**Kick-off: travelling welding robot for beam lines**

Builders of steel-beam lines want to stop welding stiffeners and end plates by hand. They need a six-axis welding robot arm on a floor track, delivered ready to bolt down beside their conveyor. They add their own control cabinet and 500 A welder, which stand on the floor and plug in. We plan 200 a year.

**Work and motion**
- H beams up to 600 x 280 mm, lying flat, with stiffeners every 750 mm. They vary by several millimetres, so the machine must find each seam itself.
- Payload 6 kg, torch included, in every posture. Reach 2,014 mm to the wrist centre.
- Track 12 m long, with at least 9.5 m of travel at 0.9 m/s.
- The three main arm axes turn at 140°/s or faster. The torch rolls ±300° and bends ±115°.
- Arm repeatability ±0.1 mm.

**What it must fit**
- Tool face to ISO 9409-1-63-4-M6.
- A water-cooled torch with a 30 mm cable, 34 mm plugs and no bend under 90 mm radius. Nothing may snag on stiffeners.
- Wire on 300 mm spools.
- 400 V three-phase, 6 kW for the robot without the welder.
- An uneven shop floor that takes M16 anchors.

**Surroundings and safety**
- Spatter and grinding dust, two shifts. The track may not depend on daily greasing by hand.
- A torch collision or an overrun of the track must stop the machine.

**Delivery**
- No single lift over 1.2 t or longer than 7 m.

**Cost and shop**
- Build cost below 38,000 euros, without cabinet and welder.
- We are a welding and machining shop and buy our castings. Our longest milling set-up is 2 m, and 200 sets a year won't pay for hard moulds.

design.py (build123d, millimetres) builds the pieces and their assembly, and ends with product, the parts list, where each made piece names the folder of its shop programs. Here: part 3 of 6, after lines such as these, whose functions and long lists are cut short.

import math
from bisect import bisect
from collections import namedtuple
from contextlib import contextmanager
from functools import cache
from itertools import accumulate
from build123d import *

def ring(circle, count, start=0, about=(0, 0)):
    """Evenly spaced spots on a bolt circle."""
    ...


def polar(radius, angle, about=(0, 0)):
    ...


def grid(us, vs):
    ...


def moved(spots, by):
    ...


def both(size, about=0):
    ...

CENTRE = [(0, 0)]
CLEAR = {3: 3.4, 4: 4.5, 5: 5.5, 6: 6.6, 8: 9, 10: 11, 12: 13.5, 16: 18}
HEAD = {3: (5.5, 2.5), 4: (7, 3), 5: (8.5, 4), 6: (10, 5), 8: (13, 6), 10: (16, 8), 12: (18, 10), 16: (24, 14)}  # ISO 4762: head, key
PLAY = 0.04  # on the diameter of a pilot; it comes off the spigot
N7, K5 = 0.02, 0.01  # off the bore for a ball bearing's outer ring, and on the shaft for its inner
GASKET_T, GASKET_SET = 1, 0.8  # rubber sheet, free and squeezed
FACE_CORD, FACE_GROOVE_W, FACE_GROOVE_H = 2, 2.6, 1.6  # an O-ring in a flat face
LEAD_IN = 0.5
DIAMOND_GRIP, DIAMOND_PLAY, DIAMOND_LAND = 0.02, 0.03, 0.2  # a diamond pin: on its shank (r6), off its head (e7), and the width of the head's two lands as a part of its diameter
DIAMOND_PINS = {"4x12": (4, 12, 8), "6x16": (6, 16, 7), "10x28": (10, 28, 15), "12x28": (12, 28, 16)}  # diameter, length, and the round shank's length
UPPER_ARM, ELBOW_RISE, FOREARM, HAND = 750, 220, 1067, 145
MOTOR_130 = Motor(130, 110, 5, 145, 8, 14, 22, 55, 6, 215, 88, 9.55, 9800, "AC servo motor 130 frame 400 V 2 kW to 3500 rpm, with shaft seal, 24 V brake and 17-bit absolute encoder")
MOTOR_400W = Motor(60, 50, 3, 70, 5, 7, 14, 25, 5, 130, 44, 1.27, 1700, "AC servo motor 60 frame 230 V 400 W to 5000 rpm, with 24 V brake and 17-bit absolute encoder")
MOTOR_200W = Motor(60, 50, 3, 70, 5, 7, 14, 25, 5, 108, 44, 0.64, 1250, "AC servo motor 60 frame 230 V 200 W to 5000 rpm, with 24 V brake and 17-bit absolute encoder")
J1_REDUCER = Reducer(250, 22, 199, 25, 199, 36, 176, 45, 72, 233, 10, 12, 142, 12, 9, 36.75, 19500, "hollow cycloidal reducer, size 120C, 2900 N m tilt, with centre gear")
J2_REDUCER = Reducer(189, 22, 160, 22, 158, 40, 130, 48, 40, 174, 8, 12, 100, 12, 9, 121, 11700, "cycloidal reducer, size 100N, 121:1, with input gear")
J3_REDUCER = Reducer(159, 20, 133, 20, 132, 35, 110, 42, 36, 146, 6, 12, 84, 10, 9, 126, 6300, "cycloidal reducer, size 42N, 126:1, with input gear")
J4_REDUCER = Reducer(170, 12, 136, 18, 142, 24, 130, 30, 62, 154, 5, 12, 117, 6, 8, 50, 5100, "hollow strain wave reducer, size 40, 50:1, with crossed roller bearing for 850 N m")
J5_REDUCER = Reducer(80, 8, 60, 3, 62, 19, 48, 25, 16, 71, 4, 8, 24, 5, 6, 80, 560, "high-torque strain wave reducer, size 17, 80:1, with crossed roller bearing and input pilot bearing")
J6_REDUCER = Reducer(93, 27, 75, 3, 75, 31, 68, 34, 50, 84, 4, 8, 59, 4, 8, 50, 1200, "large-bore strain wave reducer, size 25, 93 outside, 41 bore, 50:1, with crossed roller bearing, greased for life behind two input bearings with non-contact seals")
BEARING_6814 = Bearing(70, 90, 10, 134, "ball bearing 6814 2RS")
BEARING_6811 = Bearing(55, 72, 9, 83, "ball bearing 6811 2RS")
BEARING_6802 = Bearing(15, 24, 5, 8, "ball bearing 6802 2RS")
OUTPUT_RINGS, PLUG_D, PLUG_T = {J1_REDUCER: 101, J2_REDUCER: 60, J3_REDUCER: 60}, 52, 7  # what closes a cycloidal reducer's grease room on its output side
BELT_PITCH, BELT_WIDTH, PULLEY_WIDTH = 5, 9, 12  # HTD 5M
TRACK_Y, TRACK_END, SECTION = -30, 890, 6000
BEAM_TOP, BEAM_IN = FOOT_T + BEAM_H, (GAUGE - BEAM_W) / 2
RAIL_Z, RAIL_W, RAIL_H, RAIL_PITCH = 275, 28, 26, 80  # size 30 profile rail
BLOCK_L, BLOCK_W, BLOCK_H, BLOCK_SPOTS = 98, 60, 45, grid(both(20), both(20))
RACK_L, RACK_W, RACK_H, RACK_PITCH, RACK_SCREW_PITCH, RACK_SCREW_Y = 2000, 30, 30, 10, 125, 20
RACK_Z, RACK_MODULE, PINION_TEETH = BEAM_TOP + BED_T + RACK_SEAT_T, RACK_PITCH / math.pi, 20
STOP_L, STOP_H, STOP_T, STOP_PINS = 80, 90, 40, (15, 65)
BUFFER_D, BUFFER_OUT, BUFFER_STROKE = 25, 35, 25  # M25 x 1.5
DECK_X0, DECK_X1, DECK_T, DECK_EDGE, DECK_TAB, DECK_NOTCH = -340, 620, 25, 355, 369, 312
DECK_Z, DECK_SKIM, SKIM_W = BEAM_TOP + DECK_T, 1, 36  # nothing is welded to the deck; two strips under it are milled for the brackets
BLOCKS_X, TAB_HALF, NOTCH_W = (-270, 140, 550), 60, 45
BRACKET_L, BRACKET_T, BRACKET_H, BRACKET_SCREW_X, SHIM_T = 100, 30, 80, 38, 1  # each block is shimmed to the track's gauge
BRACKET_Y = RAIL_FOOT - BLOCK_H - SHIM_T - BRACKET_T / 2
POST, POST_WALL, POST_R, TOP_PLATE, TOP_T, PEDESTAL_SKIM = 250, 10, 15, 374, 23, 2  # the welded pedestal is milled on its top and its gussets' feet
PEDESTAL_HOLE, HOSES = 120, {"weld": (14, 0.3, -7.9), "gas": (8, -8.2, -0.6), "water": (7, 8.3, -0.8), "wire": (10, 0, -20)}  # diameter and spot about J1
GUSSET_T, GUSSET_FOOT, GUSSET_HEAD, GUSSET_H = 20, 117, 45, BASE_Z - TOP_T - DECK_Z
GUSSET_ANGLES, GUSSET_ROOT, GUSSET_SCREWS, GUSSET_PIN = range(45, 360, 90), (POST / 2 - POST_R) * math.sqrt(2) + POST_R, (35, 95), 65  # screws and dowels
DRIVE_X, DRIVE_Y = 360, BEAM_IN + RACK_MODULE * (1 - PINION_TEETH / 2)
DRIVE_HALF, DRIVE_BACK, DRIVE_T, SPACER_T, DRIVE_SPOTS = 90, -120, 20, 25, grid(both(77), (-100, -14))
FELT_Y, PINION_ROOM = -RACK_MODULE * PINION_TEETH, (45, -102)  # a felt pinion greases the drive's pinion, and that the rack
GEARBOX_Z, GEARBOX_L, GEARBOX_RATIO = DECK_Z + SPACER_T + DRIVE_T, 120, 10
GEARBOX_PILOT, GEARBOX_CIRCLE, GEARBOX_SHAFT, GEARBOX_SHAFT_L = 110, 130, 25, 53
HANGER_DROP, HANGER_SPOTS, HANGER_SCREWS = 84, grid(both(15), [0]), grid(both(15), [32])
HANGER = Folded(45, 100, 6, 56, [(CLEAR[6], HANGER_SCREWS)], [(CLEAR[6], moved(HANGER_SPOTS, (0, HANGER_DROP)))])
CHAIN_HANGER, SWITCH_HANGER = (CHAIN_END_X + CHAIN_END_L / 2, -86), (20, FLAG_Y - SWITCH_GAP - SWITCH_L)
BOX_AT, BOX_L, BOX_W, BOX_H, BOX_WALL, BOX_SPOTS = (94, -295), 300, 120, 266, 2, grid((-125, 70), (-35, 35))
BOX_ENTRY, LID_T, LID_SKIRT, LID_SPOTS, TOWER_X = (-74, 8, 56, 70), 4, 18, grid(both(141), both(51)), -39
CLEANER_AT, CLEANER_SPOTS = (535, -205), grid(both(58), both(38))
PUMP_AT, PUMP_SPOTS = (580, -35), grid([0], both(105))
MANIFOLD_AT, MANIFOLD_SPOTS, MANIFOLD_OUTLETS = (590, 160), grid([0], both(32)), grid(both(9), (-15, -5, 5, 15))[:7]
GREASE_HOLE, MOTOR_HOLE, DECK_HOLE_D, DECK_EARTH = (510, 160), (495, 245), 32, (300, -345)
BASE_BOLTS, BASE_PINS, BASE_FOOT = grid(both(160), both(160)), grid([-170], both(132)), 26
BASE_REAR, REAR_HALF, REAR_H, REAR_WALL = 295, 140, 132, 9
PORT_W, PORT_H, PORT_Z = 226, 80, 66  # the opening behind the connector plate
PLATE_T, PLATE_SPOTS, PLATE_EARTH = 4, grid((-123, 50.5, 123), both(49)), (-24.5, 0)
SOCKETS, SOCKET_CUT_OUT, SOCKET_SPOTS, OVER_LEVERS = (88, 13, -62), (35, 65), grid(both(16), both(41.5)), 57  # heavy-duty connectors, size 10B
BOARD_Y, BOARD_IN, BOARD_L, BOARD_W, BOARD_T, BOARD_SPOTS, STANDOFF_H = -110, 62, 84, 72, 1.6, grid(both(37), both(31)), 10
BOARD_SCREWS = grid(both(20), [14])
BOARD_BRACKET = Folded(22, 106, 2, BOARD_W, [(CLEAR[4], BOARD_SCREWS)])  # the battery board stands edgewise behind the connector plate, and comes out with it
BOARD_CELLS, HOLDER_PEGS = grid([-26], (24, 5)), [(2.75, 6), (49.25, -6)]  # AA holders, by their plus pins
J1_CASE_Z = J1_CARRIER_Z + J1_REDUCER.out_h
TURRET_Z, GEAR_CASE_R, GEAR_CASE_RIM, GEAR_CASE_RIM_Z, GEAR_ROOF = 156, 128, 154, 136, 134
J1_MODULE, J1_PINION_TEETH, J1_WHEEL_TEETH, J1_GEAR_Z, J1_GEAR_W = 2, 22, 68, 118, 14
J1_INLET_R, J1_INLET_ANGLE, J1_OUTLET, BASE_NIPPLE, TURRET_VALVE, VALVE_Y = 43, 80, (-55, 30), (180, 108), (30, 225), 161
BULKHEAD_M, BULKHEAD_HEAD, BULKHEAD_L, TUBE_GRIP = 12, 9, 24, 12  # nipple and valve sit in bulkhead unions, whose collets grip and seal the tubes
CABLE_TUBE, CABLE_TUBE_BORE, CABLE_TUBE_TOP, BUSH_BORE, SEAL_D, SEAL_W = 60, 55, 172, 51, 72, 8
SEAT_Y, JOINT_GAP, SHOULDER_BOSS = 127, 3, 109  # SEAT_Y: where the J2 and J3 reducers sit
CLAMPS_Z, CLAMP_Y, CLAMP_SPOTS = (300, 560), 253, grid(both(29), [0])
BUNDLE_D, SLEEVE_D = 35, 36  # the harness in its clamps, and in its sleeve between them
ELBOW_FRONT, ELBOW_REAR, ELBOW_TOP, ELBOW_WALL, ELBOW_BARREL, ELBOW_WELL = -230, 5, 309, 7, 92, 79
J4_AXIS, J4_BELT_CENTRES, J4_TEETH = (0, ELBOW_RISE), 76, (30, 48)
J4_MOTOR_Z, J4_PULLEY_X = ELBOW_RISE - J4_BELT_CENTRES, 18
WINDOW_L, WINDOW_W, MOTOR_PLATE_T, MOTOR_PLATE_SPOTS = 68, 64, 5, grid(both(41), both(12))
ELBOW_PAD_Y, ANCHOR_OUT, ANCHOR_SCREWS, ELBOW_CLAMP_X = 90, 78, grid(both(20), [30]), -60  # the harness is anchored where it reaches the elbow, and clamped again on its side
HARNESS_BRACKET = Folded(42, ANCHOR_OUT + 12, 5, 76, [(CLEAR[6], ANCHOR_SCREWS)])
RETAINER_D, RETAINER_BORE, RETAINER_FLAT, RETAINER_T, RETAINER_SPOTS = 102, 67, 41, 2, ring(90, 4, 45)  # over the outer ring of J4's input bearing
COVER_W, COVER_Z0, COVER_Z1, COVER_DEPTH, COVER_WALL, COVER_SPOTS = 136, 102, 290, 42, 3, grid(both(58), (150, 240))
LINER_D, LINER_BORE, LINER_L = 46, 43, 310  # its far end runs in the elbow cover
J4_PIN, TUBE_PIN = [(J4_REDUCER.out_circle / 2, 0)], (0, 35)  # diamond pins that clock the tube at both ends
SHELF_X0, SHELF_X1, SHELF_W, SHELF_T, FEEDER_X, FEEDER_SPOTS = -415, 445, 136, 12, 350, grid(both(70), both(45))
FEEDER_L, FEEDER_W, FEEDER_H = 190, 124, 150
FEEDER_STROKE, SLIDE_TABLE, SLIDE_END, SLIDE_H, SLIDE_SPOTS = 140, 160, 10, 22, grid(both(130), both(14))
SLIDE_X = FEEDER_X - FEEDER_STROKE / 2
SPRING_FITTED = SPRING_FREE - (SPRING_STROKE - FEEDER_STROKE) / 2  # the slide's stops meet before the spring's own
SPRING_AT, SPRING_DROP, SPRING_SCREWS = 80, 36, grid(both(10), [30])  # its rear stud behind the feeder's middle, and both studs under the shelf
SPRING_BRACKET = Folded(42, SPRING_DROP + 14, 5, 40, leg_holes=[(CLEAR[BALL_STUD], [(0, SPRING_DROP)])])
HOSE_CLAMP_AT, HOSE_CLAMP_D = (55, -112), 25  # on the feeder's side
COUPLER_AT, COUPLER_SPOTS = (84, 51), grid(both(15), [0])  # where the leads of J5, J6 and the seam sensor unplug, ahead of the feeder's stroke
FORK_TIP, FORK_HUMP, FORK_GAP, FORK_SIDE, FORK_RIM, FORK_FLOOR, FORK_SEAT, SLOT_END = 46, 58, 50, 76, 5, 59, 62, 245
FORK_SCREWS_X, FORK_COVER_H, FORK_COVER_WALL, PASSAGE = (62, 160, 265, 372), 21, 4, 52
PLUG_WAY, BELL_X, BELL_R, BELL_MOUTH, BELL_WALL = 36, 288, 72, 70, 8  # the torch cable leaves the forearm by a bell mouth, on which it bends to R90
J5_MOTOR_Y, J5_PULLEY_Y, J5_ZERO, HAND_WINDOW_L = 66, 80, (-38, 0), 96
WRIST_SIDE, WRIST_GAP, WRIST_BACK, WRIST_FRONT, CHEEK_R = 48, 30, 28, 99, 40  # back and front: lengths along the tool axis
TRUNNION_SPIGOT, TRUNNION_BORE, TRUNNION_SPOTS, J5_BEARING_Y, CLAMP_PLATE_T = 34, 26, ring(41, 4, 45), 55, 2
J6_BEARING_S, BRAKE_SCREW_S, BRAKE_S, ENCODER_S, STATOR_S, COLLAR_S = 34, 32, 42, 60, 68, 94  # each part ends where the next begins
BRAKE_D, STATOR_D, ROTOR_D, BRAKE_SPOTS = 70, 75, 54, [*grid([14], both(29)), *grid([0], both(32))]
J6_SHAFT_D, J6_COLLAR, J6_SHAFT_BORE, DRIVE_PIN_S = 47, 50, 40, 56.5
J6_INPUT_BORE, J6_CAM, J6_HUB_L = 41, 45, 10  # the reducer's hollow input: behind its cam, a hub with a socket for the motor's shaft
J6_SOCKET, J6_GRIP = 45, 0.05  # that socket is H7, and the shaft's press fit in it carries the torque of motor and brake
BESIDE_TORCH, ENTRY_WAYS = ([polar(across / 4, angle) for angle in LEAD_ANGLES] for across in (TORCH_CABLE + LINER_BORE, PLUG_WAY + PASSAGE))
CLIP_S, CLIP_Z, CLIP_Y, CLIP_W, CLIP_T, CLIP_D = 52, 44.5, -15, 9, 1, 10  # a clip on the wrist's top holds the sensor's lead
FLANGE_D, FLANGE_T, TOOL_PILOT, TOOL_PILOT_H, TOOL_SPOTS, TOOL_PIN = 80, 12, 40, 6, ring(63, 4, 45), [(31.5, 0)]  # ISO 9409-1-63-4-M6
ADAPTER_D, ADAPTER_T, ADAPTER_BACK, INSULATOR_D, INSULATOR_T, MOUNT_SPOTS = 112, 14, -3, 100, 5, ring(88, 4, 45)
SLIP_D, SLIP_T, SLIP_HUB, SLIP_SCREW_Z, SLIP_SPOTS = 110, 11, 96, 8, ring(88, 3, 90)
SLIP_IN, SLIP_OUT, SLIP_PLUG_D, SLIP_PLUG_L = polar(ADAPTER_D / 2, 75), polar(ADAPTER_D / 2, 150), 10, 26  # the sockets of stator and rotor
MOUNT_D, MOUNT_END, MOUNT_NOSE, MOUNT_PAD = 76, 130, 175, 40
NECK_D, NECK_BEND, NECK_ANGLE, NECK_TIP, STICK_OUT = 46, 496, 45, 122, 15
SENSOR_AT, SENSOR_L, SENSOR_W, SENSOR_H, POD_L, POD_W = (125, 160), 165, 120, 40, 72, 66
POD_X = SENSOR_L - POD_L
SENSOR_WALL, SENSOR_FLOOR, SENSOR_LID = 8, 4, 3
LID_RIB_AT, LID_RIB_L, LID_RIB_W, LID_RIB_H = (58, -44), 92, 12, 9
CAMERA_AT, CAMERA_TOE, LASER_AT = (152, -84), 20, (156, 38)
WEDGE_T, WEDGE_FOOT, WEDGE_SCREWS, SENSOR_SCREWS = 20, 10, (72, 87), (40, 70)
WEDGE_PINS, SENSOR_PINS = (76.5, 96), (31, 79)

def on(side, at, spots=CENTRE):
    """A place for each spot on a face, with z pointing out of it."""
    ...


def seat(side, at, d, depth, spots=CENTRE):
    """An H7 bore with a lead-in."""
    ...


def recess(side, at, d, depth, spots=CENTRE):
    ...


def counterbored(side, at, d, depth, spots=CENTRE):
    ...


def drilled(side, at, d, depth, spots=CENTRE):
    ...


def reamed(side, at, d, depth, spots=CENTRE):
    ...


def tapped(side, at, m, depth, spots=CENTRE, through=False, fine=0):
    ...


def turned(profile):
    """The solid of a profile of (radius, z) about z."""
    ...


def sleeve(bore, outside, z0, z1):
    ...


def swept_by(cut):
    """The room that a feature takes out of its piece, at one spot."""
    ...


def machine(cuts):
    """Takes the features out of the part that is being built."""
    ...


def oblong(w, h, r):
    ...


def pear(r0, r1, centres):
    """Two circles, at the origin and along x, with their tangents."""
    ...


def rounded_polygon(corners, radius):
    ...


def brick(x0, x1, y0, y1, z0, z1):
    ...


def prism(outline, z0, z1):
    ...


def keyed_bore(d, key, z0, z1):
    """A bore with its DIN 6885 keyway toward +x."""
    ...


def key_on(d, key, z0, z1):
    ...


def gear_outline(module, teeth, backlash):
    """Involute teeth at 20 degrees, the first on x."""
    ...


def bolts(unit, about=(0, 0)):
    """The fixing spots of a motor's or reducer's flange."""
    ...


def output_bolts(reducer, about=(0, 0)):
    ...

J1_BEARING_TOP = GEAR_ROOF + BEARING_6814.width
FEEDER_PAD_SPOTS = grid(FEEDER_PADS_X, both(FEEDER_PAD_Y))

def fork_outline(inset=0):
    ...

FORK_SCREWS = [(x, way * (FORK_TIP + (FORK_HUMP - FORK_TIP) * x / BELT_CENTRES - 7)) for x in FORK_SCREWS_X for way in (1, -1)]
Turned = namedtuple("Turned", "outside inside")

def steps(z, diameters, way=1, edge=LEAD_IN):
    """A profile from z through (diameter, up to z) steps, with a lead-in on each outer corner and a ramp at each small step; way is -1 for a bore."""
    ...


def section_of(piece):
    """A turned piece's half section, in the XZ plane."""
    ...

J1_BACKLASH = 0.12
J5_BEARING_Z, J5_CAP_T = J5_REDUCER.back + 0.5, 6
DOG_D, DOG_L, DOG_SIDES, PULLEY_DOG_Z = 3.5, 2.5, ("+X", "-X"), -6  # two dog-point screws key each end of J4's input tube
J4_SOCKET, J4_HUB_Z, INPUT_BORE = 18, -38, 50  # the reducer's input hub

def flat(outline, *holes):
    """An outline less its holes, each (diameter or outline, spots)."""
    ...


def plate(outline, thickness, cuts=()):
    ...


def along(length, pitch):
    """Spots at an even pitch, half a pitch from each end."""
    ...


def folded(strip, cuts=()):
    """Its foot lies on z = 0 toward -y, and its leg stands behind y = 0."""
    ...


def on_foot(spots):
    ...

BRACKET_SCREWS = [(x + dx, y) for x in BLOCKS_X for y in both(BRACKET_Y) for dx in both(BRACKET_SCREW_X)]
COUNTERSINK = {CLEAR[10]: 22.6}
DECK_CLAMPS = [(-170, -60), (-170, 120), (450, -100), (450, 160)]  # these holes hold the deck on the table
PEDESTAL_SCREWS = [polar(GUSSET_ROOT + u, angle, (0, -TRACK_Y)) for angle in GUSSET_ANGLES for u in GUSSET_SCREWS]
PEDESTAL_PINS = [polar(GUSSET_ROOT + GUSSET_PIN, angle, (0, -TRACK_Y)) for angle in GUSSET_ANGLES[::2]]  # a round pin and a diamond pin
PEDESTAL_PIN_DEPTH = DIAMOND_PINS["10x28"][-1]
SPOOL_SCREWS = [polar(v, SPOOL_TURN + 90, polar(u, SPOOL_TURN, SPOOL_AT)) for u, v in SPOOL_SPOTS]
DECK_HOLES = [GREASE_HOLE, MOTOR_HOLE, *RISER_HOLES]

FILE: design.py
DECK_SUNK = drilled("+Z", DECK_T, CLEAR[10], DECK_T + 1, BRACKET_SCREWS)
DECK_CUTS = [DECK_SUNK, drilled("+Z", DECK_T, CLEAR[6], DECK_T + 1, DECK_CLAMPS),
             tapped("+Z", DECK_T, 10, DECK_T, moved(DRIVE_SPOTS, (DRIVE_X, DRIVE_Y)), through=True),
             tapped("+Z", DECK_T, 6, 14, moved(BOX_SPOTS, BOX_AT) + moved(PUMP_SPOTS, PUMP_AT) + moved(MANIFOLD_SPOTS, MANIFOLD_AT) + [DECK_EARTH]),
             tapped("+Z", DECK_T, 8, 16, moved(CLEANER_SPOTS, CLEANER_AT) + SPOOL_SCREWS),
             drilled("+Z", DECK_T, CLEAR[10], DECK_T + 1, PEDESTAL_SCREWS), reamed("+Z", DECK_T, 10, PEDESTAL_PIN_DEPTH, PEDESTAL_PINS),
             tapped("-Z", 0, 6, 14, moved(HANGER_SCREWS, CHAIN_HANGER) + moved(on_foot(HANGER_SCREWS), SWITCH_HANGER))]
DECK_STRIPS = [both(SKIM_W / 2, y) for y in both(BRACKET_Y)]


def deck_flat():
    first, mid, last = BLOCKS_X
    runs = [(DECK_X0, DECK_TAB), (first + TAB_HALF, DECK_NOTCH), (first + TAB_HALF + NOTCH_W, DECK_EDGE), (mid - TAB_HALF, DECK_TAB), (mid + TAB_HALF, DECK_NOTCH),
            (mid + TAB_HALF + NOTCH_W, DECK_EDGE), (last - TAB_HALF - NOTCH_W + 8, DECK_NOTCH), (last - TAB_HALF, DECK_TAB)]
    drive = runs[:5] + [(runs[5][0], DECK_TAB), (DRIVE_X - PINION_ROOM[0], DRIVE_Y + PINION_ROOM[1]), (DRIVE_X + PINION_ROOM[0], DECK_TAB)] + runs[6:]  # room for the pinions, with a gap to the rack too small for a finger
    edge = lambda runs: [(x, y) for (x0, y), x1 in zip(runs, [x for x, _ in runs[1:]] + [DECK_X1]) for x in (x0, x1)]
    outline = rounded_polygon([(x, -y) for x, y in edge(runs)] + edge(drive)[::-1], 6)
    entry = (BOX_AT[0] + BOX_ENTRY[0], BOX_AT[1] + BOX_ENTRY[1])
    return flat(outline, (oblong(*BOX_ENTRY[2:], 12), [entry]), (100, [(0, -TRACK_Y)]), (DECK_HOLE_D, DECK_HOLES))


def make_deck():
    with BuildPart() as deck:
        add(plate(deck_flat(), DECK_T, DECK_CUTS))
        add([brick(DECK_X0, DECK_X1, *strip, 0, DECK_SKIM) for strip in DECK_STRIPS], mode=Mode.SUBTRACT)
        with Locations([(x, y, DECK_T) for x, y in BRACKET_SCREWS]):
            CounterSinkHole(CLEAR[10] / 2, COUNTERSINK[CLEAR[10]] / 2, DECK_T, 90)
    return deck.part


BASE_PIN_DEPTH = DIAMOND_PINS["12x28"][-1]  # a round pin and a diamond pin stand on their holes' floors
TOP_PLATE_CUTS = [tapped("+Z", TOP_T, 16, TOP_T, BASE_BOLTS, through=True), reamed("+Z", TOP_T, 12, BASE_PIN_DEPTH, BASE_PINS)]
TOP_CLAMPS = drilled("-Z", 0, CLEAR[6], TOP_T + PEDESTAL_SKIM + 1, grid(both(85), both(85)))  # for the tie rods that hold the welded pedestal on the table


def top_plate_flat():
    return flat(oblong(TOP_PLATE, TOP_PLATE, 28), (PEDESTAL_HOLE, CENTRE))


def make_top_plate():
    return plate(top_plate_flat(), TOP_T, [*TOP_PLATE_CUTS, TOP_CLAMPS])


GUSSET_CUTS = [tapped("-Y", 0, 10, 24, grid(GUSSET_SCREWS, [GUSSET_T / 2])), reamed("-Y", 0, 10, 16, [(GUSSET_PIN, GUSSET_T / 2)])]


def gusset_flat(stock=0):
    return Face(Wire.make_polygon([(0, -stock), (GUSSET_FOOT, -stock), (GUSSET_FOOT, 12), (GUSSET_HEAD, GUSSET_H - 12), (GUSSET_HEAD, GUSSET_H), (0, GUSSET_H)]))


def make_gusset():
    return plate(gusset_flat(), GUSSET_T, GUSSET_CUTS)


def make_hanger():
    return folded(HANGER)


def drive_spacer_flat():
    """Its arms guard the pinions."""
    arm, (half, back) = 22, PINION_ROOM
    corners = [(-DRIVE_HALF, DRIVE_BACK), (DRIVE_HALF, DRIVE_BACK), (DRIVE_HALF, arm), (half, arm), (half, back), (-half, back), (-half, arm), (-DRIVE_HALF, arm)]
    return rounded_polygon(corners, 10)


SPACER_CUTS = [drilled("+Z", SPACER_T, 13, SPACER_T + 1, DRIVE_SPOTS)]  # wide, so that the mesh can be set


def make_drive_spacer():
    return plate(drive_spacer_flat(), SPACER_T, SPACER_CUTS)


GEARBOX_SPOTS = ring(GEARBOX_CIRCLE, 4, 45)
DRIVE_PLATE_CUTS = [seat("+Z", DRIVE_T, GEARBOX_PILOT, DRIVE_T + 1), drilled("+Z", DRIVE_T, 13, DRIVE_T + 1, DRIVE_SPOTS),
                    counterbored("-Z", 0, 15, 9, GEARBOX_SPOTS), drilled("-Z", 9, CLEAR[8], DRIVE_T - 8, GEARBOX_SPOTS),
                    tapped("+Z", DRIVE_T, 6, 8, [(0, FELT_Y)]), tapped("-Z", 0, 8, 10, [(0, FELT_Y)])]  # the grease passes from an elbow above into the felt pinion's axle


def drive_plate_flat():
    return flat(Pos(0, (DRIVE_BACK + 74) / 2) * oblong(2 * DRIVE_HALF, 74 - DRIVE_BACK, 10), (GEARBOX_PILOT - 4, CENTRE))


def make_drive_plate():
    return plate(drive_plate_flat(), DRIVE_T, DRIVE_PLATE_CUTS)


SOCKET_SCREWS = [(y + u, v) for y in SOCKETS for u, v in SOCKET_SPOTS]
STANDOFFS = [(v, BOARD_IN + u) for u, v in BOARD_SPOTS]
CONNECTOR_PLATE_CUTS = [tapped("+Z", PLATE_T, 4, PLATE_T, SOCKET_SCREWS + [(BOARD_Y + v, u) for u, v in BOARD_SCREWS], through=True), tapped("+Z", PLATE_T, 6, PLATE_T, [PLATE_EARTH], through=True)]
BOARD_BRACKET_CUTS = [drilled("+Y", 0, 4.2, BOARD_BRACKET.t + 1, STANDOFFS)]


def make_board_bracket():
    return folded(BOARD_BRACKET, BOARD_BRACKET_CUTS)


def port_rim():
    return flat(oblong(PORT_W + 38, PORT_H + 36, 8), (CLEAR[5], PLATE_SPOTS))


def connector_plate_flat():
    return flat(port_rim(), (oblong(*SOCKET_CUT_OUT, 3), [(y, 0) for y in SOCKETS]))


def make_connector_plate():
    return plate(connector_plate_flat(), PLATE_T, CONNECTOR_PLATE_CUTS)


def plate_gasket_flat():
    return flat(port_rim(), (oblong(PORT_W, PORT_H, 8), CENTRE))


def make_plate_gasket():
    return plate(plate_gasket_flat(), GASKET_T)


def make_battery_board():
    return plate(flat(Face.make_rect(BOARD_L, BOARD_W), (3.2, BOARD_SPOTS), (2.7, [peg for cell in BOARD_CELLS for peg in moved(HOLDER_PEGS, cell)])), BOARD_T)


MOTOR_PLATE_CUTS = [recess("+Z", MOTOR_PLATE_T, MOTOR_400W.pilot, MOTOR_PLATE_T + 1), tapped("+Z", MOTOR_PLATE_T, 5, MOTOR_PLATE_T, bolts(MOTOR_400W), through=True)]


def slot(angle):
    with BuildSketch() as outline:
        SlotCenterToCenter(3, CLEAR[5], rotation=angle)
    return outline.sketch


def j4_motor_plate_flat():
    return flat(oblong(100, 64, 8), (MOTOR_400W.pilot - 2, CENTRE), (slot(90), MOTOR_PLATE_SPOTS))


def j5_motor_plate_flat():
    return flat(Face(Wire.make_circle(51)), (MOTOR_400W.pilot - 2, CENTRE), (slot(0), MOTOR_PLATE_SPOTS))


def make_j4_motor_plate():
    return plate(j4_motor_plate_flat(), MOTOR_PLATE_T, MOTOR_PLATE_CUTS)


def make_j5_motor_plate():
    return plate(j5_motor_plate_flat(), MOTOR_PLATE_T, MOTOR_PLATE_CUTS)


def bearing_retainer_flat():
    """Its flat clears the motor plate."""
    with BuildSketch() as outline:
        Circle(RETAINER_D / 2)
        with Locations((0, -RETAINER_FLAT)):
            Rectangle(RETAINER_D, RETAINER_D, align=(Align.CENTER, Align.MAX), mode=Mode.SUBTRACT)
    return flat(outline.sketch, (RETAINER_BORE, CENTRE), (CLEAR[4], RETAINER_SPOTS))


def make_bearing_retainer():  # it takes the rearward thrust of J4's wave generator
    return plate(bearing_retainer_flat(), RETAINER_T)


HARNESS_BRACKET_CUTS = [tapped("+Y", 0, 6, HARNESS_BRACKET.t, moved(CLAMP_SPOTS, (0, ANCHOR_OUT)), through=True)]


def make_harness_bracket():
    return folded(HARNESS_BRACKET, HARNESS_BRACKET_CUTS)


def fork_gasket_flat():
    with BuildSketch() as room:
        add(fork_outline(FORK_RIM))
        with Locations(FORK_SCREWS):
            Circle(6.5, mode=Mode.SUBTRACT)
    return flat(fork_outline(), (room.sketch, CENTRE), (CLEAR[4], FORK_SCREWS))


def make_fork_gasket():
    return plate(fork_gasket_flat(), GASKET_T)


SPRING_BRACKET_CUTS = [tapped("-Z", 0, 6, SPRING_BRACKET.t, on_foot(SPRING_SCREWS), through=True)]


def make_spring_bracket():  # the gas spring's rod pushes against it
    return folded(SPRING_BRACKET, SPRING_BRACKET_CUTS)


SLIDE_SCREWS = moved(SLIDE_SPOTS, (SLIDE_X, 0))
SPRING_BRACKET_AT = (FEEDER_X + SPRING_AT - SPRING_FITTED, -FEEDER_W / 2)  # its leg lies in the plane of the feeder's side
SHELF_CUTS = [drilled("+Z", SHELF_T, CLEAR[6], SHELF_T + 1, SLIDE_SCREWS + moved(COUPLER_SPOTS, COUPLER_AT) + moved(SPRING_SCREWS, SPRING_BRACKET_AT))]


def feeder_shelf_flat():
    outline = Pos((SHELF_X0 + SHELF_X1) / 2, 0) * oblong(SHELF_X1 - SHELF_X0, SHELF_W, 20)
    return flat(outline, (CLEAR[8], FEEDER_PAD_SPOTS), (oblong(90, 64, 20), [(-285, 0)]), (oblong(60, 64, 20), [(-120, 0)]))


def make_feeder_shelf():
    return plate(feeder_shelf_flat(), SHELF_T, SHELF_CUTS)


def j5_clamp_plate_flat():
    return flat(Face(Wire.make_circle(TRUNNION_SPIGOT / 2 - 0.5)), (CLEAR[5], output_bolts(J5_REDUCER)))


def make_j5_clamp_plate():  # spreads the six screws' load over the casting
    return plate(j5_clamp_plate_flat(), CLAMP_PLATE_T)


# ================================================================ milled and printed pieces
BRACKET_TOP = BEAM_TOP + DECK_SKIM - RAIL_Z
BLOCK_BRACKET_CUTS = [drilled("+Z", BRACKET_T, CLEAR[8], BRACKET_T + 1, BLOCK_SPOTS), tapped("+Y", BRACKET_TOP, 10, 24, grid(both(BRACKET_SCREW_X), [BRACKET_T / 2]))]
BLOCK_BRACKET_SIZE = ((-BRACKET_L / 2, BRACKET_TOP - BRACKET_H, 0), (BRACKET_L / 2, BRACKET_TOP, BRACKET_T))


def make_block_bracket():
    with BuildPart() as bracket:
        with Locations(BLOCK_BRACKET_SIZE[0]):
            Box(BRACKET_L, BRACKET_H, BRACKET_T, align=Align.MIN)
        machine(BLOCK_BRACKET_CUTS)
    return bracket.part


BUFFER_AT = (BEAM_TOP + DECK_T / 2 - RAIL_Z, STOP_T / 2)  # level with the deck's edge
STOP_BLOCK_SIZE = ((-STOP_L / 2, -RAIL_W / 2, 0), (STOP_L / 2, STOP_H - RAIL_W / 2, STOP_T))
STOP_DOWELS = [(x - STOP_L / 2, 0) for x in STOP_PINS]
STOP_BLOCK_REAMED = reamed("+Z", STOP_T, 10, STOP_T + 1, STOP_DOWELS)  # through block and rail seat, screwed together and marked as a pair
STOP_BLOCK_CUTS = [drilled("+Z", STOP_T, CLEAR[8], STOP_T + 1), STOP_BLOCK_REAMED, tapped("+X", STOP_L / 2, BUFFER_D, STOP_L, [BUFFER_AT], through=True, fine=1.5)]


def make_stop_block():
    """It stands on the rail seat's shoulder, and two dowels take the blow."""
    with BuildPart() as block:
        with Locations(STOP_BLOCK_SIZE[0]):
            Box(STOP_L, STOP_H, STOP_T, align=Align.MIN)
        machine(STOP_BLOCK_CUTS)
    return block.part


def sensor_outline(inset=0, radius=6):
    """x runs along the line of sight."""
    a, b, half = inset, SENSOR_L - inset, SENSOR_W / 2 - inset
    return rounded_polygon([(a, half), (a, -half), (POD_X + inset, -half), (POD_X + inset, -half - POD_W), (b, -half - POD_W), (b, half)], radius)


SENSOR_TOP, LENS_Z, LENS_D, GLASS_D, GLASS_T = SENSOR_H - SENSOR_LID - GASKET_SET, SENSOR_FLOOR + 15, 20, 25, 2
SENSOR_RIM, GLAND_SPOT, GLASS_CORD = SENSOR_WALL / 2, (-100, LENS_Z), 1.5
GLASS_SEAT = SENSOR_L - GLASS_T - 0.8 * GLASS_CORD  # the shield presses each window on an O-ring
LID_SCREWS = [*grid([SENSOR_RIM], both(46)), *grid((75, 145), [SENSOR_W / 2 - SENSOR_RIM]), (80, SENSOR_RIM - SENSOR_W / 2), (SENSOR_L - SENSOR_RIM, -25), *grid((110, 148), [SENSOR_RIM - SENSOR_W / 2 - POD_W])]
OPTICS_SPOTS = [(-39, 0), (-26, 0)]
OPTICS_SCREWS = [polar(x, CAMERA_TOE, CAMERA_AT) for x, _ in OPTICS_SPOTS] + moved(OPTICS_SPOTS, LASER_AT)
SHIELD_T, SHIELD_SPOTS, LENSES = 1.5, [(y, LENS_Z) for y in (19, -61, -99)], [(y, LENS_Z) for y in (CAMERA_AT[1] + 4, LASER_AT[1])]
SENSOR_CUTS = [tapped("+Z", SENSOR_TOP, 3, 8, LID_SCREWS), drilled("-Z", 0, CLEAR[3], SENSOR_FLOOR + 1, OPTICS_SCREWS), drilled("-Z", 0, CLEAR[5], SENSOR_FLOOR + 1, [(x, 0) for x in SENSOR_SCREWS]),
               reamed("-Z", 0, 4, SENSOR_FLOOR + 1, [(x, 0) for x in SENSOR_PINS]),
               counterbored("+X", SENSOR_L, GLASS_D, SENSOR_L - GLASS_SEAT, LENSES), counterbored("+X", GLASS_SEAT, LENS_D, SENSOR_WALL, LENSES), tapped("+X", SENSOR_L, 3, SENSOR_WALL, SHIELD_SPOTS, through=True),
               tapped("-X", POD_X, 12, SENSOR_WALL, [GLAND_SPOT], through=True, fine=1.5)]


def make_sensor_housing():
    with BuildPart() as housing:
        extrude(sensor_outline(), SENSOR_TOP)
        extrude(Pos(0, 0, SENSOR_FLOOR) * sensor_outline(SENSOR_WALL, 7), SENSOR_TOP, mode=Mode.SUBTRACT)
        machine(SENSOR_CUTS)
    return housing.part


def sensor_lid_flat():
    return flat(sensor_outline(), (CLEAR[3], LID_SCREWS))


def lid_rib():
    return Pos(LID_RIB_AT) * oblong(LID_RIB_L, LID_RIB_W, 4).face()


def make_sensor_lid():
    with BuildPart() as lid:
        add(plate(sensor_lid_flat(), SENSOR_LID))
        extrude(Pos(0, 0, SENSOR_LID) * lid_rib(), LID_RIB_H)
    return lid.part


def sensor_gasket_flat():
    return flat(sensor_lid_flat(), (sensor_outline(SENSOR_WALL, 7), CENTRE))


def make_sensor_gasket():
    return plate(sensor_gasket_flat(), GASKET_T)


def shield_flat():
    return flat(Pos(-POD_W / 2, SENSOR_H / 2) * oblong(SENSOR_W + POD_W - 12, SENSOR_H - 4, 4), (LENS_D - 2, LENSES), (CLEAR[3], SHIELD_SPOTS))


def make_spatter_shield():
    return plate(shield_flat(), SHIELD_T)


def under_sensor(x):
    """A spot of the sensor's underside: along the tool axis, and above it."""
    return polar(x, -NECK_ANGLE, polar(SENSOR_H / 2, -90 - NECK_ANGLE, SENSOR_AT))


WEDGE_BACK = WEDGE_SCREWS[1] + 10


def wedge_outline():
    heel, foot = WEDGE_SCREWS[0] - 9, MOUNT_PAD + WEDGE_FOOT
    low, high = under_sensor(SENSOR_SCREWS[1] + 14), under_sensor(SENSOR_SCREWS[0] - 14)
    with BuildSketch() as outline:
        Polygon((heel, MOUNT_PAD), (low[0] - low[1] + MOUNT_PAD, MOUNT_PAD), low, high, (WEDGE_BACK, high[1] - high[0] + WEDGE_BACK), (WEDGE_BACK, foot), (heel, foot), align=None)
        fillet(outline.vertices().sort_by_distance((WEDGE_BACK, foot, 0))[0], 5.5)
    return outline.sketch.faces()[0]


def on_slope(xs):
    return [Plane((*under_sensor(x), WEDGE_T / 2), z_dir=(*polar(1, 90 - NECK_ANGLE), 0)).location for x in xs]


WEDGE_CUTS = [drilled("+Y", MOUNT_PAD + WEDGE_FOOT, CLEAR[5], WEDGE_FOOT + 1, [(x - 3, WEDGE_T / 2) for x in WEDGE_SCREWS]), reamed("-Y", MOUNT_PAD, 4, 6.5, [(x, WEDGE_T / 2) for x in WEDGE_PINS])]
SLOPE_CUTS = [(tapped("+Z", 0, 5, 12), on_slope(SENSOR_SCREWS)), (reamed("+Z", 0, 4, 8), on_slope(SENSOR_PINS))]


def make_sensor_bracket():
    with BuildPart() as bracket:
        extrude(wedge_outline(), WEDGE_T, dir=(0, 0, 1))
        machine(WEDGE_CUTS)
        add([place * swept_by(cut) for cut, places in SLOPE_CUTS for place in places], mode=Mode.SUBTRACT)
    return bracket.part


def make_elbow_cover():
    middle, height = (COVER_Z0 + COVER_Z1) / 2, COVER_Z1 - COVER_Z0
    with BuildPart() as cover:
        with BuildSketch():
            with Locations((0, middle)):
                RectangleRounded(COVER_W, height, 40)
        extrude(amount=COVER_DEPTH)
        fillet(cover.edges().group_by(Axis.Z)[-1], 12)
        offset(amount=-COVER_WALL, openings=cover.faces().sort_by(Axis.Z)[0])
        add([Pos(spot) * sleeve(0, 15, 0, COVER_DEPTH - 5) for spot in COVER_SPOTS])
        machine([counterbored("+Z", COVER_DEPTH, 9, COVER_DEPTH - 6, COVER_SPOTS), counterbored("+Z", 6, CLEAR[4], 6, COVER_SPOTS), counterbored("+Z", COVER_DEPTH, LINER_D + 1, COVER_WALL, [J4_AXIS])])
    return cover.part


CLAMP_WALL, CLAMP_FOOT = 5, 10
EYE_X, EYE_R, EYE_BORE = 105, 15, 16  # the wire's conduit slides in this eye, behind the arm


def saddle(bore, eye=False):
    half = CLAMP_SPOTS[1][0] + 9
    with BuildPart() as clamp:
        with BuildSketch(Plane.XZ):
            with Locations((0, bore / 2)):
                Circle(bore / 2 + CLAMP_WALL)
            Rectangle(bore + 2 * CLAMP_WALL, bore / 2, align=(Align.CENTER, Align.MIN))
            with Locations((-half, 0)):
                Rectangle(half + (EYE_X if eye else half), CLAMP_FOOT, align=Align.MIN)
            if eye:
                with Locations((EYE_X, EYE_R)):
                    Circle(EYE_R)
                    Rectangle(EYE_R, EYE_R, align=Align.MAX)
                    Circle(EYE_BORE / 2, mode=Mode.SUBTRACT)
            with Locations((0, bore / 2)):
                Circle(bore / 2, mode=Mode.SUBTRACT)
                Rectangle(bore, bore, align=(Align.CENTER, Align.MAX), mode=Mode.SUBTRACT)
            Rectangle(4 * half, bore, align=(Align.CENTER, Align.MAX), mode=Mode.SUBTRACT)
        extrude(amount=10, both=True)
        machine([counterbored("+Z", CLAMP_FOOT, CLEAR[6], CLAMP_FOOT, CLAMP_SPOTS)])
    return clamp.part


def make_harness_clamp():
    return saddle(BUNDLE_D, eye=True)


def make_elbow_clamp():
    return saddle(BUNDLE_D)


def make_hose_saddle():  # it keeps the hoses' pull off the feeder's fittings
    return saddle(HOSE_CLAMP_D)

# ================================================================ bought pieces
def hexagon(across):
    return Face(Wire.make_polygon(ring(across / math.cos(math.pi / 6), 6)))


def bought(*solids, less=(), cuts=()):
    """A catalogue part, to its outer sizes."""
    with BuildPart() as part:
        add(list(solids))
        if less:
            add(list(less), mode=Mode.SUBTRACT)
        machine(cuts)
    return part.part


def stud(side, at, spot, d, length):
    return on(side, at, [spot])[0] * sleeve(0, d, 0, length)


@cache
def make_cap_screw(m, length):  # ISO 4762
    head, key = HEAD[m]
    return bought(turned([(0, -length), (m / 2, -length), (m / 2, 0), (head / 2, 0), (head / 2, 0.9 * m), (head / 2 - 0.1 * m, m), (0, m)]), less=[prism(hexagon(key), 0.45 * m, m)])


def make_countersunk_screw(m, length):  # ISO 10642
    return bought(turned([(0, -length), (m / 2, -length), (m / 2, -0.62 * m), (1.12 * m, 0), (0, 0)]), less=[prism(hexagon(0.6 * m), -0.44 * m, 0)])


def make_set_screw(m, length):  # ISO 4026
    return bought(sleeve(0, m, -length, 0), less=[prism(hexagon(m / 2), -m / 2, 0)])


def make_dog_screw():  # ISO 4028 M5x10
    return bought(sleeve(0, 5, DOG_L - 10, 0), sleeve(0, DOG_D - 0.1, -10, 0), less=[prism(hexagon(2.5), -2.5, 0)])


def make_hex_bolt(length):  # ISO 4017 M16
    return bought(sleeve(0, 16, -length, 0), prism(hexagon(24), 0, 10))


def make_nut(m, across, height):  # ISO 4032
    return bought(prism(hexagon(across), 0, height), less=[sleeve(0, m, 0, height)])


def make_ring(bore, outside, height):
    """Washers, pins, standoffs, seals and glass."""
    return bought(sleeve(bore, outside, 0, height))


def make_diamond_pin(d, length, shank):
    """It only clocks: its head bears on two lands across x, so along x its hole may lie 0.09 nearer to the round pin or the pilot, or further"""
    land, flank = DIAMOND_LAND * d / 2, 0.35 * d
    half = [(land, -d / 2), (flank, -land), (flank, land), (land, d / 2)]
    relief = Face(Wire.make_polygon(half + [(-x, -y) for x, y in half]))
    head = Solid.revolve(section_of(Turned(steps(0, [(d - DIAMOND_PLAY, length)]), [])), 360, Axis.Z) & prism(relief, shank, length)
    return bought(sleeve(0, d + DIAMOND_GRIP, 0, shank), head)


def make_o_ring(bore, cord):
    with BuildPart() as seal:
        Torus((bore + cord) / 2, cord / 2)
    return seal.part


def face_groove(bore, z):
    return sleeve(*both(FACE_GROOVE_W, bore + FACE_CORD), z - FACE_GROOVE_H, z)


def make_grommet(bore, hole, length, lip=0):
    """It is squeezed into its hole."""
    return bought(sleeve(bore, hole + 0.6, -length, 0), *[sleeve(bore, hole + 6, 0, lip)] if lip else [])


def make_tube_bush():  # keeps the harness off the rims of J1's tube
    return bought(sleeve(BUSH_BORE, CABLE_TUBE_BORE + 0.6, -14, 0), sleeve(BUSH_BORE, CABLE_TUBE - 1, 0, 2))


def make_grease_elbow():  # push-in, M6 to 4 mm tube
    return bought(sleeve(0, 6, -5.5, 0), prism(hexagon(9), 0, 12), stud("+X", 0, (0, 8), 7, 12), less=[sleeve(0, 2, -5.5, 8)])


def make_grease_bulkhead():  # M6 outside, and a push-in socket for 4 mm tube inside
    return bought(prism(hexagon(14), 0, BULKHEAD_HEAD), sleeve(0, BULKHEAD_M, -REAR_WALL, 0), sleeve(0, 10, -BULKHEAD_L, 0),
                  less=[sleeve(0, 6, 1, BULKHEAD_HEAD), sleeve(0, 2.5, -BULKHEAD_L, 1), sleeve(0, 4, -BULKHEAD_L, TUBE_GRIP - BULKHEAD_L)])


def make_forearm_entry():  # it grips the five leads outside the way of the torch cable's plugs
    return bought(sleeve(PLUG_WAY, PASSAGE + 0.6, -14, 0), less=[Pos(spot) * sleeve(0, d, -14, 0) for spot, d in zip(ENTRY_WAYS, (6, 5, 6, 5, 5))])


def make_hose_entry():
    return bought(sleeve(0, PEDESTAL_HOLE + 0.6, -18, 0), sleeve(0, PEDESTAL_HOLE + 8, 0, 1), less=[Pos(spot) * sleeve(0, d, -18, 1) for d, *spot in HOSES.values()])


def make_grease_fitting(nipple):  # DIN 71412 A M6, or a relief valve of its size
    return bought(sleeve(0, 6, -5.5, 0), prism(hexagon(7), 0, 3), turned([(0, 3), (2.2, 3), (2.2, 5), (3.25, 6.5), (2, 9.5), (0, 9.5)]) if nipple else sleeve(0, 6, 3, 7), less=[sleeve(0, 2, -5.5, 2)])


LUG_T, LUG_L = 1, 22


def make_earth_lug():  # DIN 46234
    return bought(sleeve(0, 12, 0, LUG_T), brick(0, 12, *both(3), 0, LUG_T), stud("+X", 10, (0, 3), 6, LUG_L - 10), less=[sleeve(0, 6.4, 0, LUG_T)])


def make_block_shim():
    return bought(prism(oblong(66, BLOCK_W, 2), 0, SHIM_T), cuts=[counterbored("+Z", SHIM_T, CLEAR[8], SHIM_T, BLOCK_SPOTS)])


def make_bearing(bearing, outer):
    mid, w, gap = (bearing.bore + bearing.outside) / 2, bearing.width, min(2, (bearing.outside - bearing.bore) / 7.5)
    if outer:
        return bought(sleeve(mid + gap, bearing.outside, 0, w), less=[sleeve(0, mid + 2 * gap + 0.06, 0.3 * w - 0.03, 0.7 * w + 0.03)])
    return bought(sleeve(bearing.bore, mid - gap, 0, w), sleeve(bearing.bore, mid + 2 * gap, 0.3 * w, 0.7 * w))


def motor_joints(motor):
    """Where stator housing, brake and encoder end, behind the flange."""
    return -0.64 * motor.length, -0.84 * motor.length, -motor.length


def motor_sockets(motor):
    """The mouths of the power and brake socket, and of the encoder's."""
    stator, brake, end = motor_joints(motor)
    if motor.frame < 100:
        return [Vector(12, y, end - 6) for y in both(8)]  # angled plugs on the end cap, which pass the motor's window with it
    return [Vector(motor.frame / 2 + 18, 0, (stator + brake) / 2), Vector(motor.cap / 2 + 16, 0, (brake + end) / 2)]


def motor_barrel(motor, z0, z1):
    return prism(Face.make_rect(motor.frame, motor.frame), z0, z1) & prism(Rot(0, 0, 45) * Face.make_rect(*[motor.circle - HEAD[motor.bolt][0] - 2] * 2), z0, z1)


def make_motor(motor):
    stator, _, _ = motor_joints(motor)
    flange = prism(Face.make_rect(motor.frame, motor.frame), -motor.flange, 0) & sleeve(0, motor.circle + 2 * motor.bolt, -motor.flange, 0)
    return bought(flange, sleeve(0, motor.pilot - PLAY, 0, motor.pilot_h), motor_barrel(motor, stator, -motor.flange),
                  less=[sleeve(0, motor.shaft + 0.06, stator, motor.pilot_h), sleeve(0, motor.frame / 2 + 1, stator + 11.95, -motor.flange - 7.95), *[face_groove(motor.pilot + 6, 0)] * (motor.frame > 100)],
                  cuts=[counterbored("+Z", 0, CLEAR[motor.bolt], motor.flange, bolts(motor))])


def make_motor_brake(motor):
    stator, brake, _ = motor_joints(motor)
    mouth_at = motor_sockets(motor)[0]
    socket = [stud("+X", 0, (0, mouth_at.Z), 24, mouth_at.X)] if motor.frame > 100 else []
    return bought(motor_barrel(motor, brake, stator), *socket, less=[sleeve(0, motor.shaft + 1, brake, stator), sleeve(0, 0.6 * motor.frame + 2, brake + 4, brake + 9)])


def make_motor_encoder(motor):
    _, brake, end = motor_joints(motor)
    sockets = [stud("+X", 0, (p.Y, p.Z), 18, p.X) if motor.frame > 100 else brick(-8, p.X, *both(6, p.Y), *both(6, p.Z)) for p in motor_sockets(motor)[motor.frame > 100:]]
    return bought(turned([(0, end), (motor.cap / 2 - 3, end), (motor.cap / 2, end + 3), (motor.cap / 2, brake), (0, brake)]), *sockets, less=[sleeve(0, motor.cap - 14, end + 5, brake)])


def rotor_cuts(motor):
    return [tapped("+Z", motor.shaft_l, 6, 14)] if motor.frame > 100 else []


def make_motor_rotor(motor):
    """Shaft with key, magnets, brake disc and code disc."""
    stator, brake, _ = motor_joints(motor)
    return bought(sleeve(0, motor.shaft, brake - 6, motor.shaft_l), sleeve(0, motor.frame / 2, stator + 12, -motor.flange - 8), sleeve(0, 0.6 * motor.frame, brake + 5, brake + 8),
                  sleeve(0, motor.cap - 18, brake - 6, brake - 4), key_on(motor.shaft, motor.key, motor.pilot_h + 8, motor.shaft_l - 1), cuts=rotor_cuts(motor))


def main_bearings(reducer, play=0.0):
    """The output's journal in the case, with a shoulder for its bearings."""
    r = reducer
    journal = min(r.out_d, r.pilot - (9 if r is J6_REDUCER else 14))
    return [sleeve(0, journal + 2 * play, -r.back, r.nose_h), sleeve(0, r.out_d + 2 * play, r.flange_t - play, r.out_h), sleeve(0, journal + 7 + 2 * play, 2 - play, r.flange_t - 3 + play)]


def o_ring_z(reducer):
    return -reducer.back / 2


def make_reducer_case(reducer):
    r = reducer
    groove = [sleeve(r.pilot - 5, r.pilot + 1, o_ring_z(r) - 2, o_ring_z(r) + 2)] if r.back >= 20 else []
    return bought(sleeve(0, r.pilot - PLAY, -r.back, 0), sleeve(0, r.flange_d, 0, r.flange_t), sleeve(0, r.nose - PLAY, r.flange_t, r.nose_h),
                  less=main_bearings(r, 0.03) + groove, cuts=[counterbored("+Z", r.flange_t, CLEAR[r.bolt], r.flange_t, bolts(r))])


def output_cuts(reducer):
    more = {J1_REDUCER: [counterbored("+Z", reducer.out_h, 6, reducer.out_h + reducer.back, [polar(J1_INLET_R, -J1_INLET_ANGLE)])],
            J4_REDUCER: [counterbored("+Z", reducer.out_h, 6, 8, J4_PIN)], J5_REDUCER: [counterbored("-Z", 8, J5_PILOT + 0.04, 6)]}
    return [tapped("+Z", reducer.out_h, reducer.out_bolt, min(2 * reducer.out_bolt + 4, 22), output_bolts(reducer)), *more.get(reducer, [])]


J5_PILOT = 8  # the wave generator's front journal
OUTPUT_BORES = {J1_REDUCER: (14, CABLE_TUBE + 5), J2_REDUCER: (44, 24), J3_REDUCER: (38, 24), J4_REDUCER: (14, LINER_D + 0.06), J5_REDUCER: (8, 0), J6_REDUCER: (26, J6_INPUT_BORE)}  # where the input ends, and the bore past it


def make_reducer_output(reducer):
    r, (end, bore) = reducer, OUTPUT_BORES[reducer]
    rooms = [sleeve(0, r.bore + 0.06, -r.back, end + 0.05), sleeve(r.out_d - PLAY, r.out_d + 1, r.nose_h + 0.5, r.out_h), *([face_groove(OUTPUT_RINGS[r], r.out_h)] if r in OUTPUT_RINGS else [])]
    return bought(*main_bearings(r), less=rooms + ([sleeve(0, bore, 0, r.out_h)] if bore else []), cuts=output_cuts(r))


def make_j1_centre_gear():
    wheel = J1_CASE_Z - J1_GEAR_Z
    return bought(prism(gear_outline(J1_MODULE, J1_WHEEL_TEETH, J1_BACKLASH), wheel - J1_GEAR_W, wheel), sleeve(0, J1_REDUCER.bore, wheel, OUTPUT_BORES[J1_REDUCER][0]),
                  sleeve(0, BEARING_6814.bore + 5, J1_CASE_Z - GEAR_ROOF, wheel), sleeve(0, BEARING_6814.bore + K5, J1_CASE_Z - J1_BEARING_TOP + 0.5, wheel), less=[sleeve(0, CABLE_TUBE + 3, -70, 30)])


def gear_screw_z(motor, motor_y):
    """Where the input gear's screw bears, in the reducer."""
    return motor_y - SEAT_Y + motor.shaft_l + 15


def make_input_gear(reducer, motor, motor_y):
    face = motor_y - SEAT_Y
    return bought(sleeve(0, reducer.bore, face + motor.pilot_h + 2, OUTPUT_BORES[reducer][0]),
                  less=[keyed_bore(motor.shaft, motor.key, face, face + motor.shaft_l), sleeve(0, CLEAR[6], face, 60), sleeve(0, 12, gear_screw_z(motor, motor_y), 60)])


J4_HUB_D = 70


def dog_cuts(z):
    return [tapped(side, int(side[0] + "1") * J4_HUB_D / 2, 5, 8, [(0, z)]) for side in DOG_SIDES]


J4_HUB_CUTS, HOLLOW_PULLEY_CUTS = dog_cuts(J4_HUB_Z + J4_SOCKET / 2), dog_cuts(PULLEY_DOG_Z)


def make_j4_wave_generator():
    return bought(sleeve(INPUT_BORE, J4_REDUCER.bore, J4_HUB_Z, OUTPUT_BORES[J4_REDUCER][0]), sleeve(INPUT_BORE, J4_HUB_D, J4_HUB_Z, -J4_REDUCER.back - 0.05),
                  less=[sleeve(0, BEARING_6811.bore, J4_HUB_Z, J4_HUB_Z + J4_SOCKET)], cuts=J4_HUB_CUTS)


def make_key():  # it goes in after J5's input bearing
    shaft, key = MOTOR_200W.shaft, MOTOR_200W.key
    return bought(brick(shaft / 2 - 0.6 * key, shaft / 2 + 0.4 * key, *both(key / 2), 1, PULLEY_WIDTH - 1))


def make_j5_wave_generator():
    pulley, front, shaft = FORK_SEAT + J5_REDUCER.flange_t - J5_PULLEY_Y, OUTPUT_BORES[J5_REDUCER][0], MOTOR_200W
    return bought(sleeve(0, J5_PILOT, 0, front + 5), sleeve(0, J5_REDUCER.bore, -J5_BEARING_Z, front), sleeve(0, BEARING_6802.bore + K5, pulley, 0),
                  sleeve(0, shaft.shaft, pulley - PULLEY_WIDTH, 0), less=[Pos(0, 0, pulley - PULLEY_WIDTH) * make_key()])


def make_j6_wave_generator():
    back = -J6_REDUCER.back
    return bought(sleeve(J6_INPUT_BORE, J6_CAM, back, OUTPUT_BORES[J6_REDUCER][0]), sleeve(J6_INPUT_BORE, J6_REDUCER.bore, back, back + J6_HUB_L + 3), less=[sleeve(0, J6_SOCKET, back, back + J6_HUB_L + 0.5)])


def pulley_r(teeth):
    return teeth * BELT_PITCH / 2 / math.pi - 0.57


def pulley_cuts(teeth):
    return [tapped("-X", -pulley_r(teeth), 4, pulley_r(teeth) - MOTOR_200W.shaft / 2 + 1, [(0, PULLEY_WIDTH / 2)])]


def toothed(teeth):
    r = pulley_r(teeth)
    return sleeve(0, 2 * r, 0, PULLEY_WIDTH) - [Pos(spot) * sleeve(0, 3, 0, PULLEY_WIDTH) for spot in ring(2 * r - 1.2, teeth, 180 / teeth)]


def make_pulley(teeth):
    """A flange on each side keeps the belt on the teeth."""
    rims = [sleeve(0, 2 * pulley_r(teeth) + 5, z, z + 1) for z in (0, PULLEY_WIDTH - 1)]
    return bought(toothed(teeth), *rims, less=[keyed_bore(MOTOR_200W.shaft, MOTOR_200W.key, 0, PULLEY_WIDTH)], cuts=pulley_cuts(teeth))


def make_hollow_pulley():
    back, bore = ELBOW_REAR - J4_PULLEY_X, BEARING_6811.bore
    return bought(toothed(J4_TEETH[1]), sleeve(0, J4_HUB_D, back + 2, 0), sleeve(0, bore + 5, back, 0), less=[sleeve(0, bore + 0.03, back, PULLEY_WIDTH)], cuts=HOLLOW_PULLEY_CUTS)


def make_belt(teeth, centres):
    r0, r1 = map(pulley_r, teeth)
    z = both(BELT_WIDTH / 2, PULLEY_WIDTH / 2)
    return bought(prism(pear(r0 + 1.8, r1 + 1.8, centres), *z), less=[prism(pear(r0, r1, centres), *z)])


J6_BORE, DISC_S = J6_SHAFT_D + 0.05, BRAKE_S + 12
BRAKE_CUTS = [tapped("-Z", BRAKE_S, 3, 8, [(-y, z) for y, z in BRAKE_SPOTS])]


def make_j6_stator():
    return bought(sleeve(ROTOR_D + 1, STATOR_D - PLAY, STATOR_S, COLLAR_S))


def make_j6_rotor():
    return bought(sleeve(J6_BORE, ROTOR_D, STATOR_S, COLLAR_S))


def make_j6_brake():
    return bought(sleeve(J6_SHAFT_D + 2, BRAKE_D, BRAKE_S, ENCODER_S - 0.2), less=[sleeve(0, BRAKE_D - 5, DISC_S - 0.2, DISC_S + 3.2), sleeve(0, 58, DISC_S, ENCODER_S)], cuts=BRAKE_CUTS)


def make_j6_brake_disc():  # it floats on the shaft's two drive pins
    return bought(sleeve(J6_BORE, 57, DISC_S, ENCODER_S - 0.5), sleeve(J6_BORE, BRAKE_D - 6, DISC_S, DISC_S + 3), less=[brick(*both(26.5), *both(1.53), DISC_S, ENCODER_S)])


def make_j6_encoder():
    return bought(sleeve(ROTOR_D + 1, STATOR_D - PLAY, ENCODER_S, STATOR_S))


def make_j6_code_ring():  # read from outside, so that it passes the stator with the rotor
    return bought(sleeve(J6_BORE, ROTOR_D, ENCODER_S + 1, STATOR_S))


def make_wrist_socket():  # with its plug
    return bought(sleeve(0, 12, -5, 0), prism(hexagon(12.5), 0, 4), sleeve(0, 12, 4, 16))


def make_lead_clip():
    loop = ("+X", -CLIP_W / 2, (CLIP_Y, CLIP_D / 2))
    return bought(brick(*both(CLIP_W / 2), CLIP_Y, CLIP_W / 2, 0, CLIP_T), stud(*loop, CLIP_D, CLIP_W), less=[stud(*loop, HARNESS["sensor"][0], CLIP_W)], cuts=[counterbored("+Z", CLIP_T, CLEAR[3], CLIP_T)])


SLIP_WALL, SLIP_PLAY, SLIP_ROTOR_CUTS = 2, 0.4, [tapped("+Z", 0, 3, 6.5, SLIP_SPOTS)]
SLIP_IN_END, SLIP_OUT_END = -SLIP_T - SLIP_PLUG_L, ADAPTER_T - ADAPTER_BACK + SLIP_PLUG_L  # from the face that lies on the adapter


def make_slip_ring_rotor():  # it is screwed to the adapter, and the stator runs on its hub
    bore = FLANGE_D + SLIP_PLAY
    return bought(sleeve(bore, SLIP_D, -SLIP_WALL, 0), sleeve(bore, SLIP_HUB, -SLIP_T, 0), sleeve(bore, SLIP_HUB + 2 * SLIP_WALL, -SLIP_T, SLIP_WALL - SLIP_T),
                  Pos(SLIP_OUT) * sleeve(0, SLIP_PLUG_D, -SLIP_WALL, SLIP_OUT_END), cuts=[seat("-Z", -SLIP_T, bore, SLIP_T), *SLIP_ROTOR_CUTS])


def make_slip_ring_stator():  # its fork straddles a screw head of J6's reducer, which keeps it from turning
    back, half = WRIST_FRONT + J6_REDUCER.flange_t + 1 - HAND - ADAPTER_BACK, (HEAD[J6_REDUCER.bolt][0] + SLIP_PLAY) / 2
    tip, root = FLANGE_D / 2 + LEAD_IN, SLIP_HUB / 2 + SLIP_WALL + 1  # the tips pass over the tool flange
    fork = brick(tip, root, *both(half + 4), back, back + SLIP_WALL) - brick(tip, tip + 8, *both(half), back, 0) + brick(root, root + 3, *both(half + 4), back, -SLIP_T)
    return bought(sleeve(SLIP_HUB + PLAY, SLIP_D, -SLIP_T, -SLIP_WALL - PLAY), Rot(0, 0, 90 + 180 / J6_REDUCER.count) * fork, Pos(SLIP_IN) * sleeve(0, SLIP_PLUG_D, SLIP_IN_END, -2 * SLIP_WALL),
                  less=[sleeve(0, 2 * root - 1, -SLIP_T, SLIP_WALL - SLIP_T + PLAY)])


def rail_section(play=0.0):
    half, waist = RAIL_W / 2 + play, RAIL_W / 2 - 4 + play
    right = [(half, -play), (half, 8 + play), (waist, 12 + play), (waist, 16 - play), (half, 20 - play), (half, RAIL_H + play)]
    return Face(Wire.make_polygon([(0, y, z) for y, z in right + [(-y, z) for y, z in right[::-1]]]))


def make_guide_rail(length):
    spots = along(length, RAIL_PITCH)
    return bought(Solid.extrude(Pos(-length / 2, 0) * rail_section(), (length, 0, 0)), cuts=[counterbored("+Z", RAIL_H, 14, 12, spots), counterbored("+Z", RAIL_H, CLEAR[8], RAIL_H, spots)])


GUIDE_BLOCK_CUTS = [tapped("+Z", BLOCK_H, 8, 12, BLOCK_SPOTS)]


def make_guide_block():
    return bought(brick(*both(35), *both(BLOCK_W / 2), 6, BLOCK_H), brick(*both(BLOCK_L / 2), *both(BLOCK_W / 2 - 1), 6, BLOCK_H - 1),
                  less=[Solid.extrude(Pos(-BLOCK_L, 0) * rail_section(0.03), (2 * BLOCK_L, 0, 0))], cuts=GUIDE_BLOCK_CUTS)


def make_rack(length):
    """Teeth toward -y, their tips on y = 0."""
    depth, lean = 2.25 * RACK_MODULE, math.tan(math.radians(20))
    mouth_half, root_half = (RACK_PITCH / 4 + 0.05 + (RACK_MODULE - y) * lean for y in (0, depth))
    teeth = [p for x, _ in along(length, RACK_PITCH) for p in [(x - RACK_PITCH / 2 + root_half, depth), (x - RACK_PITCH / 2 + mouth_half, 0), (x + RACK_PITCH / 2 - mouth_half, 0), (x + RACK_PITCH / 2 - root_half, depth)]]
    outline = Face(Wire.make_polygon([(-length / 2, depth), *teeth, (length / 2, depth), (length / 2, RACK_W), (-length / 2, RACK_W)]))
    spots = moved(along(length, RACK_SCREW_PITCH), (0, RACK_SCREW_Y))
    return bought(prism(outline, 0, RACK_H), cuts=[counterbored("+Z", RACK_H, 14, 10, spots), counterbored("+Z", RACK_H, CLEAR[8], RACK_H, spots)])


PINION_W = RACK_H - 2


def make_track_pinion():
    return bought(prism(gear_outline(RACK_MODULE, PINION_TEETH, 0.15), GEARBOX_SHAFT_L - PINION_W, GEARBOX_SHAFT_L + 0.5), less=[keyed_bore(GEARBOX_SHAFT, 8, 0, GEARBOX_SHAFT_L + 1)])


FELT_Z = (5, 5 + PINION_W)  # under the drive plate


def make_felt_axle():
    return bought(sleeve(0, 8, -8, 0), prism(hexagon(17), 0, FELT_Z[0] - 0.1), sleeve(0, 12, 0, FELT_Z[1] + 2), sleeve(0, 18, FELT_Z[1] + 0.1, FELT_Z[1] + 4),
                  less=[sleeve(0, 3, -8, sum(FELT_Z) / 2 + 2), stud("+X", -7, (0, sum(FELT_Z) / 2), 2.5, 14), prism(hexagon(6), FELT_Z[1] - 1, FELT_Z[1] + 4)])


def make_felt_pinion():
    return bought(prism(gear_outline(RACK_MODULE, PINION_TEETH, 0.15), *FELT_Z), less=[sleeve(0, 12.06, *FELT_Z)])


GEARBOX_CUTS = [tapped("-Z", -GEARBOX_L, 8, 20, bolts(MOTOR_130)), tapped("+Z", 0, 8, 16, GEARBOX_SPOTS)]
GEARBOX_SHAFT_CUTS = [tapped("+Z", GEARBOX_SHAFT_L, 10, 22)]
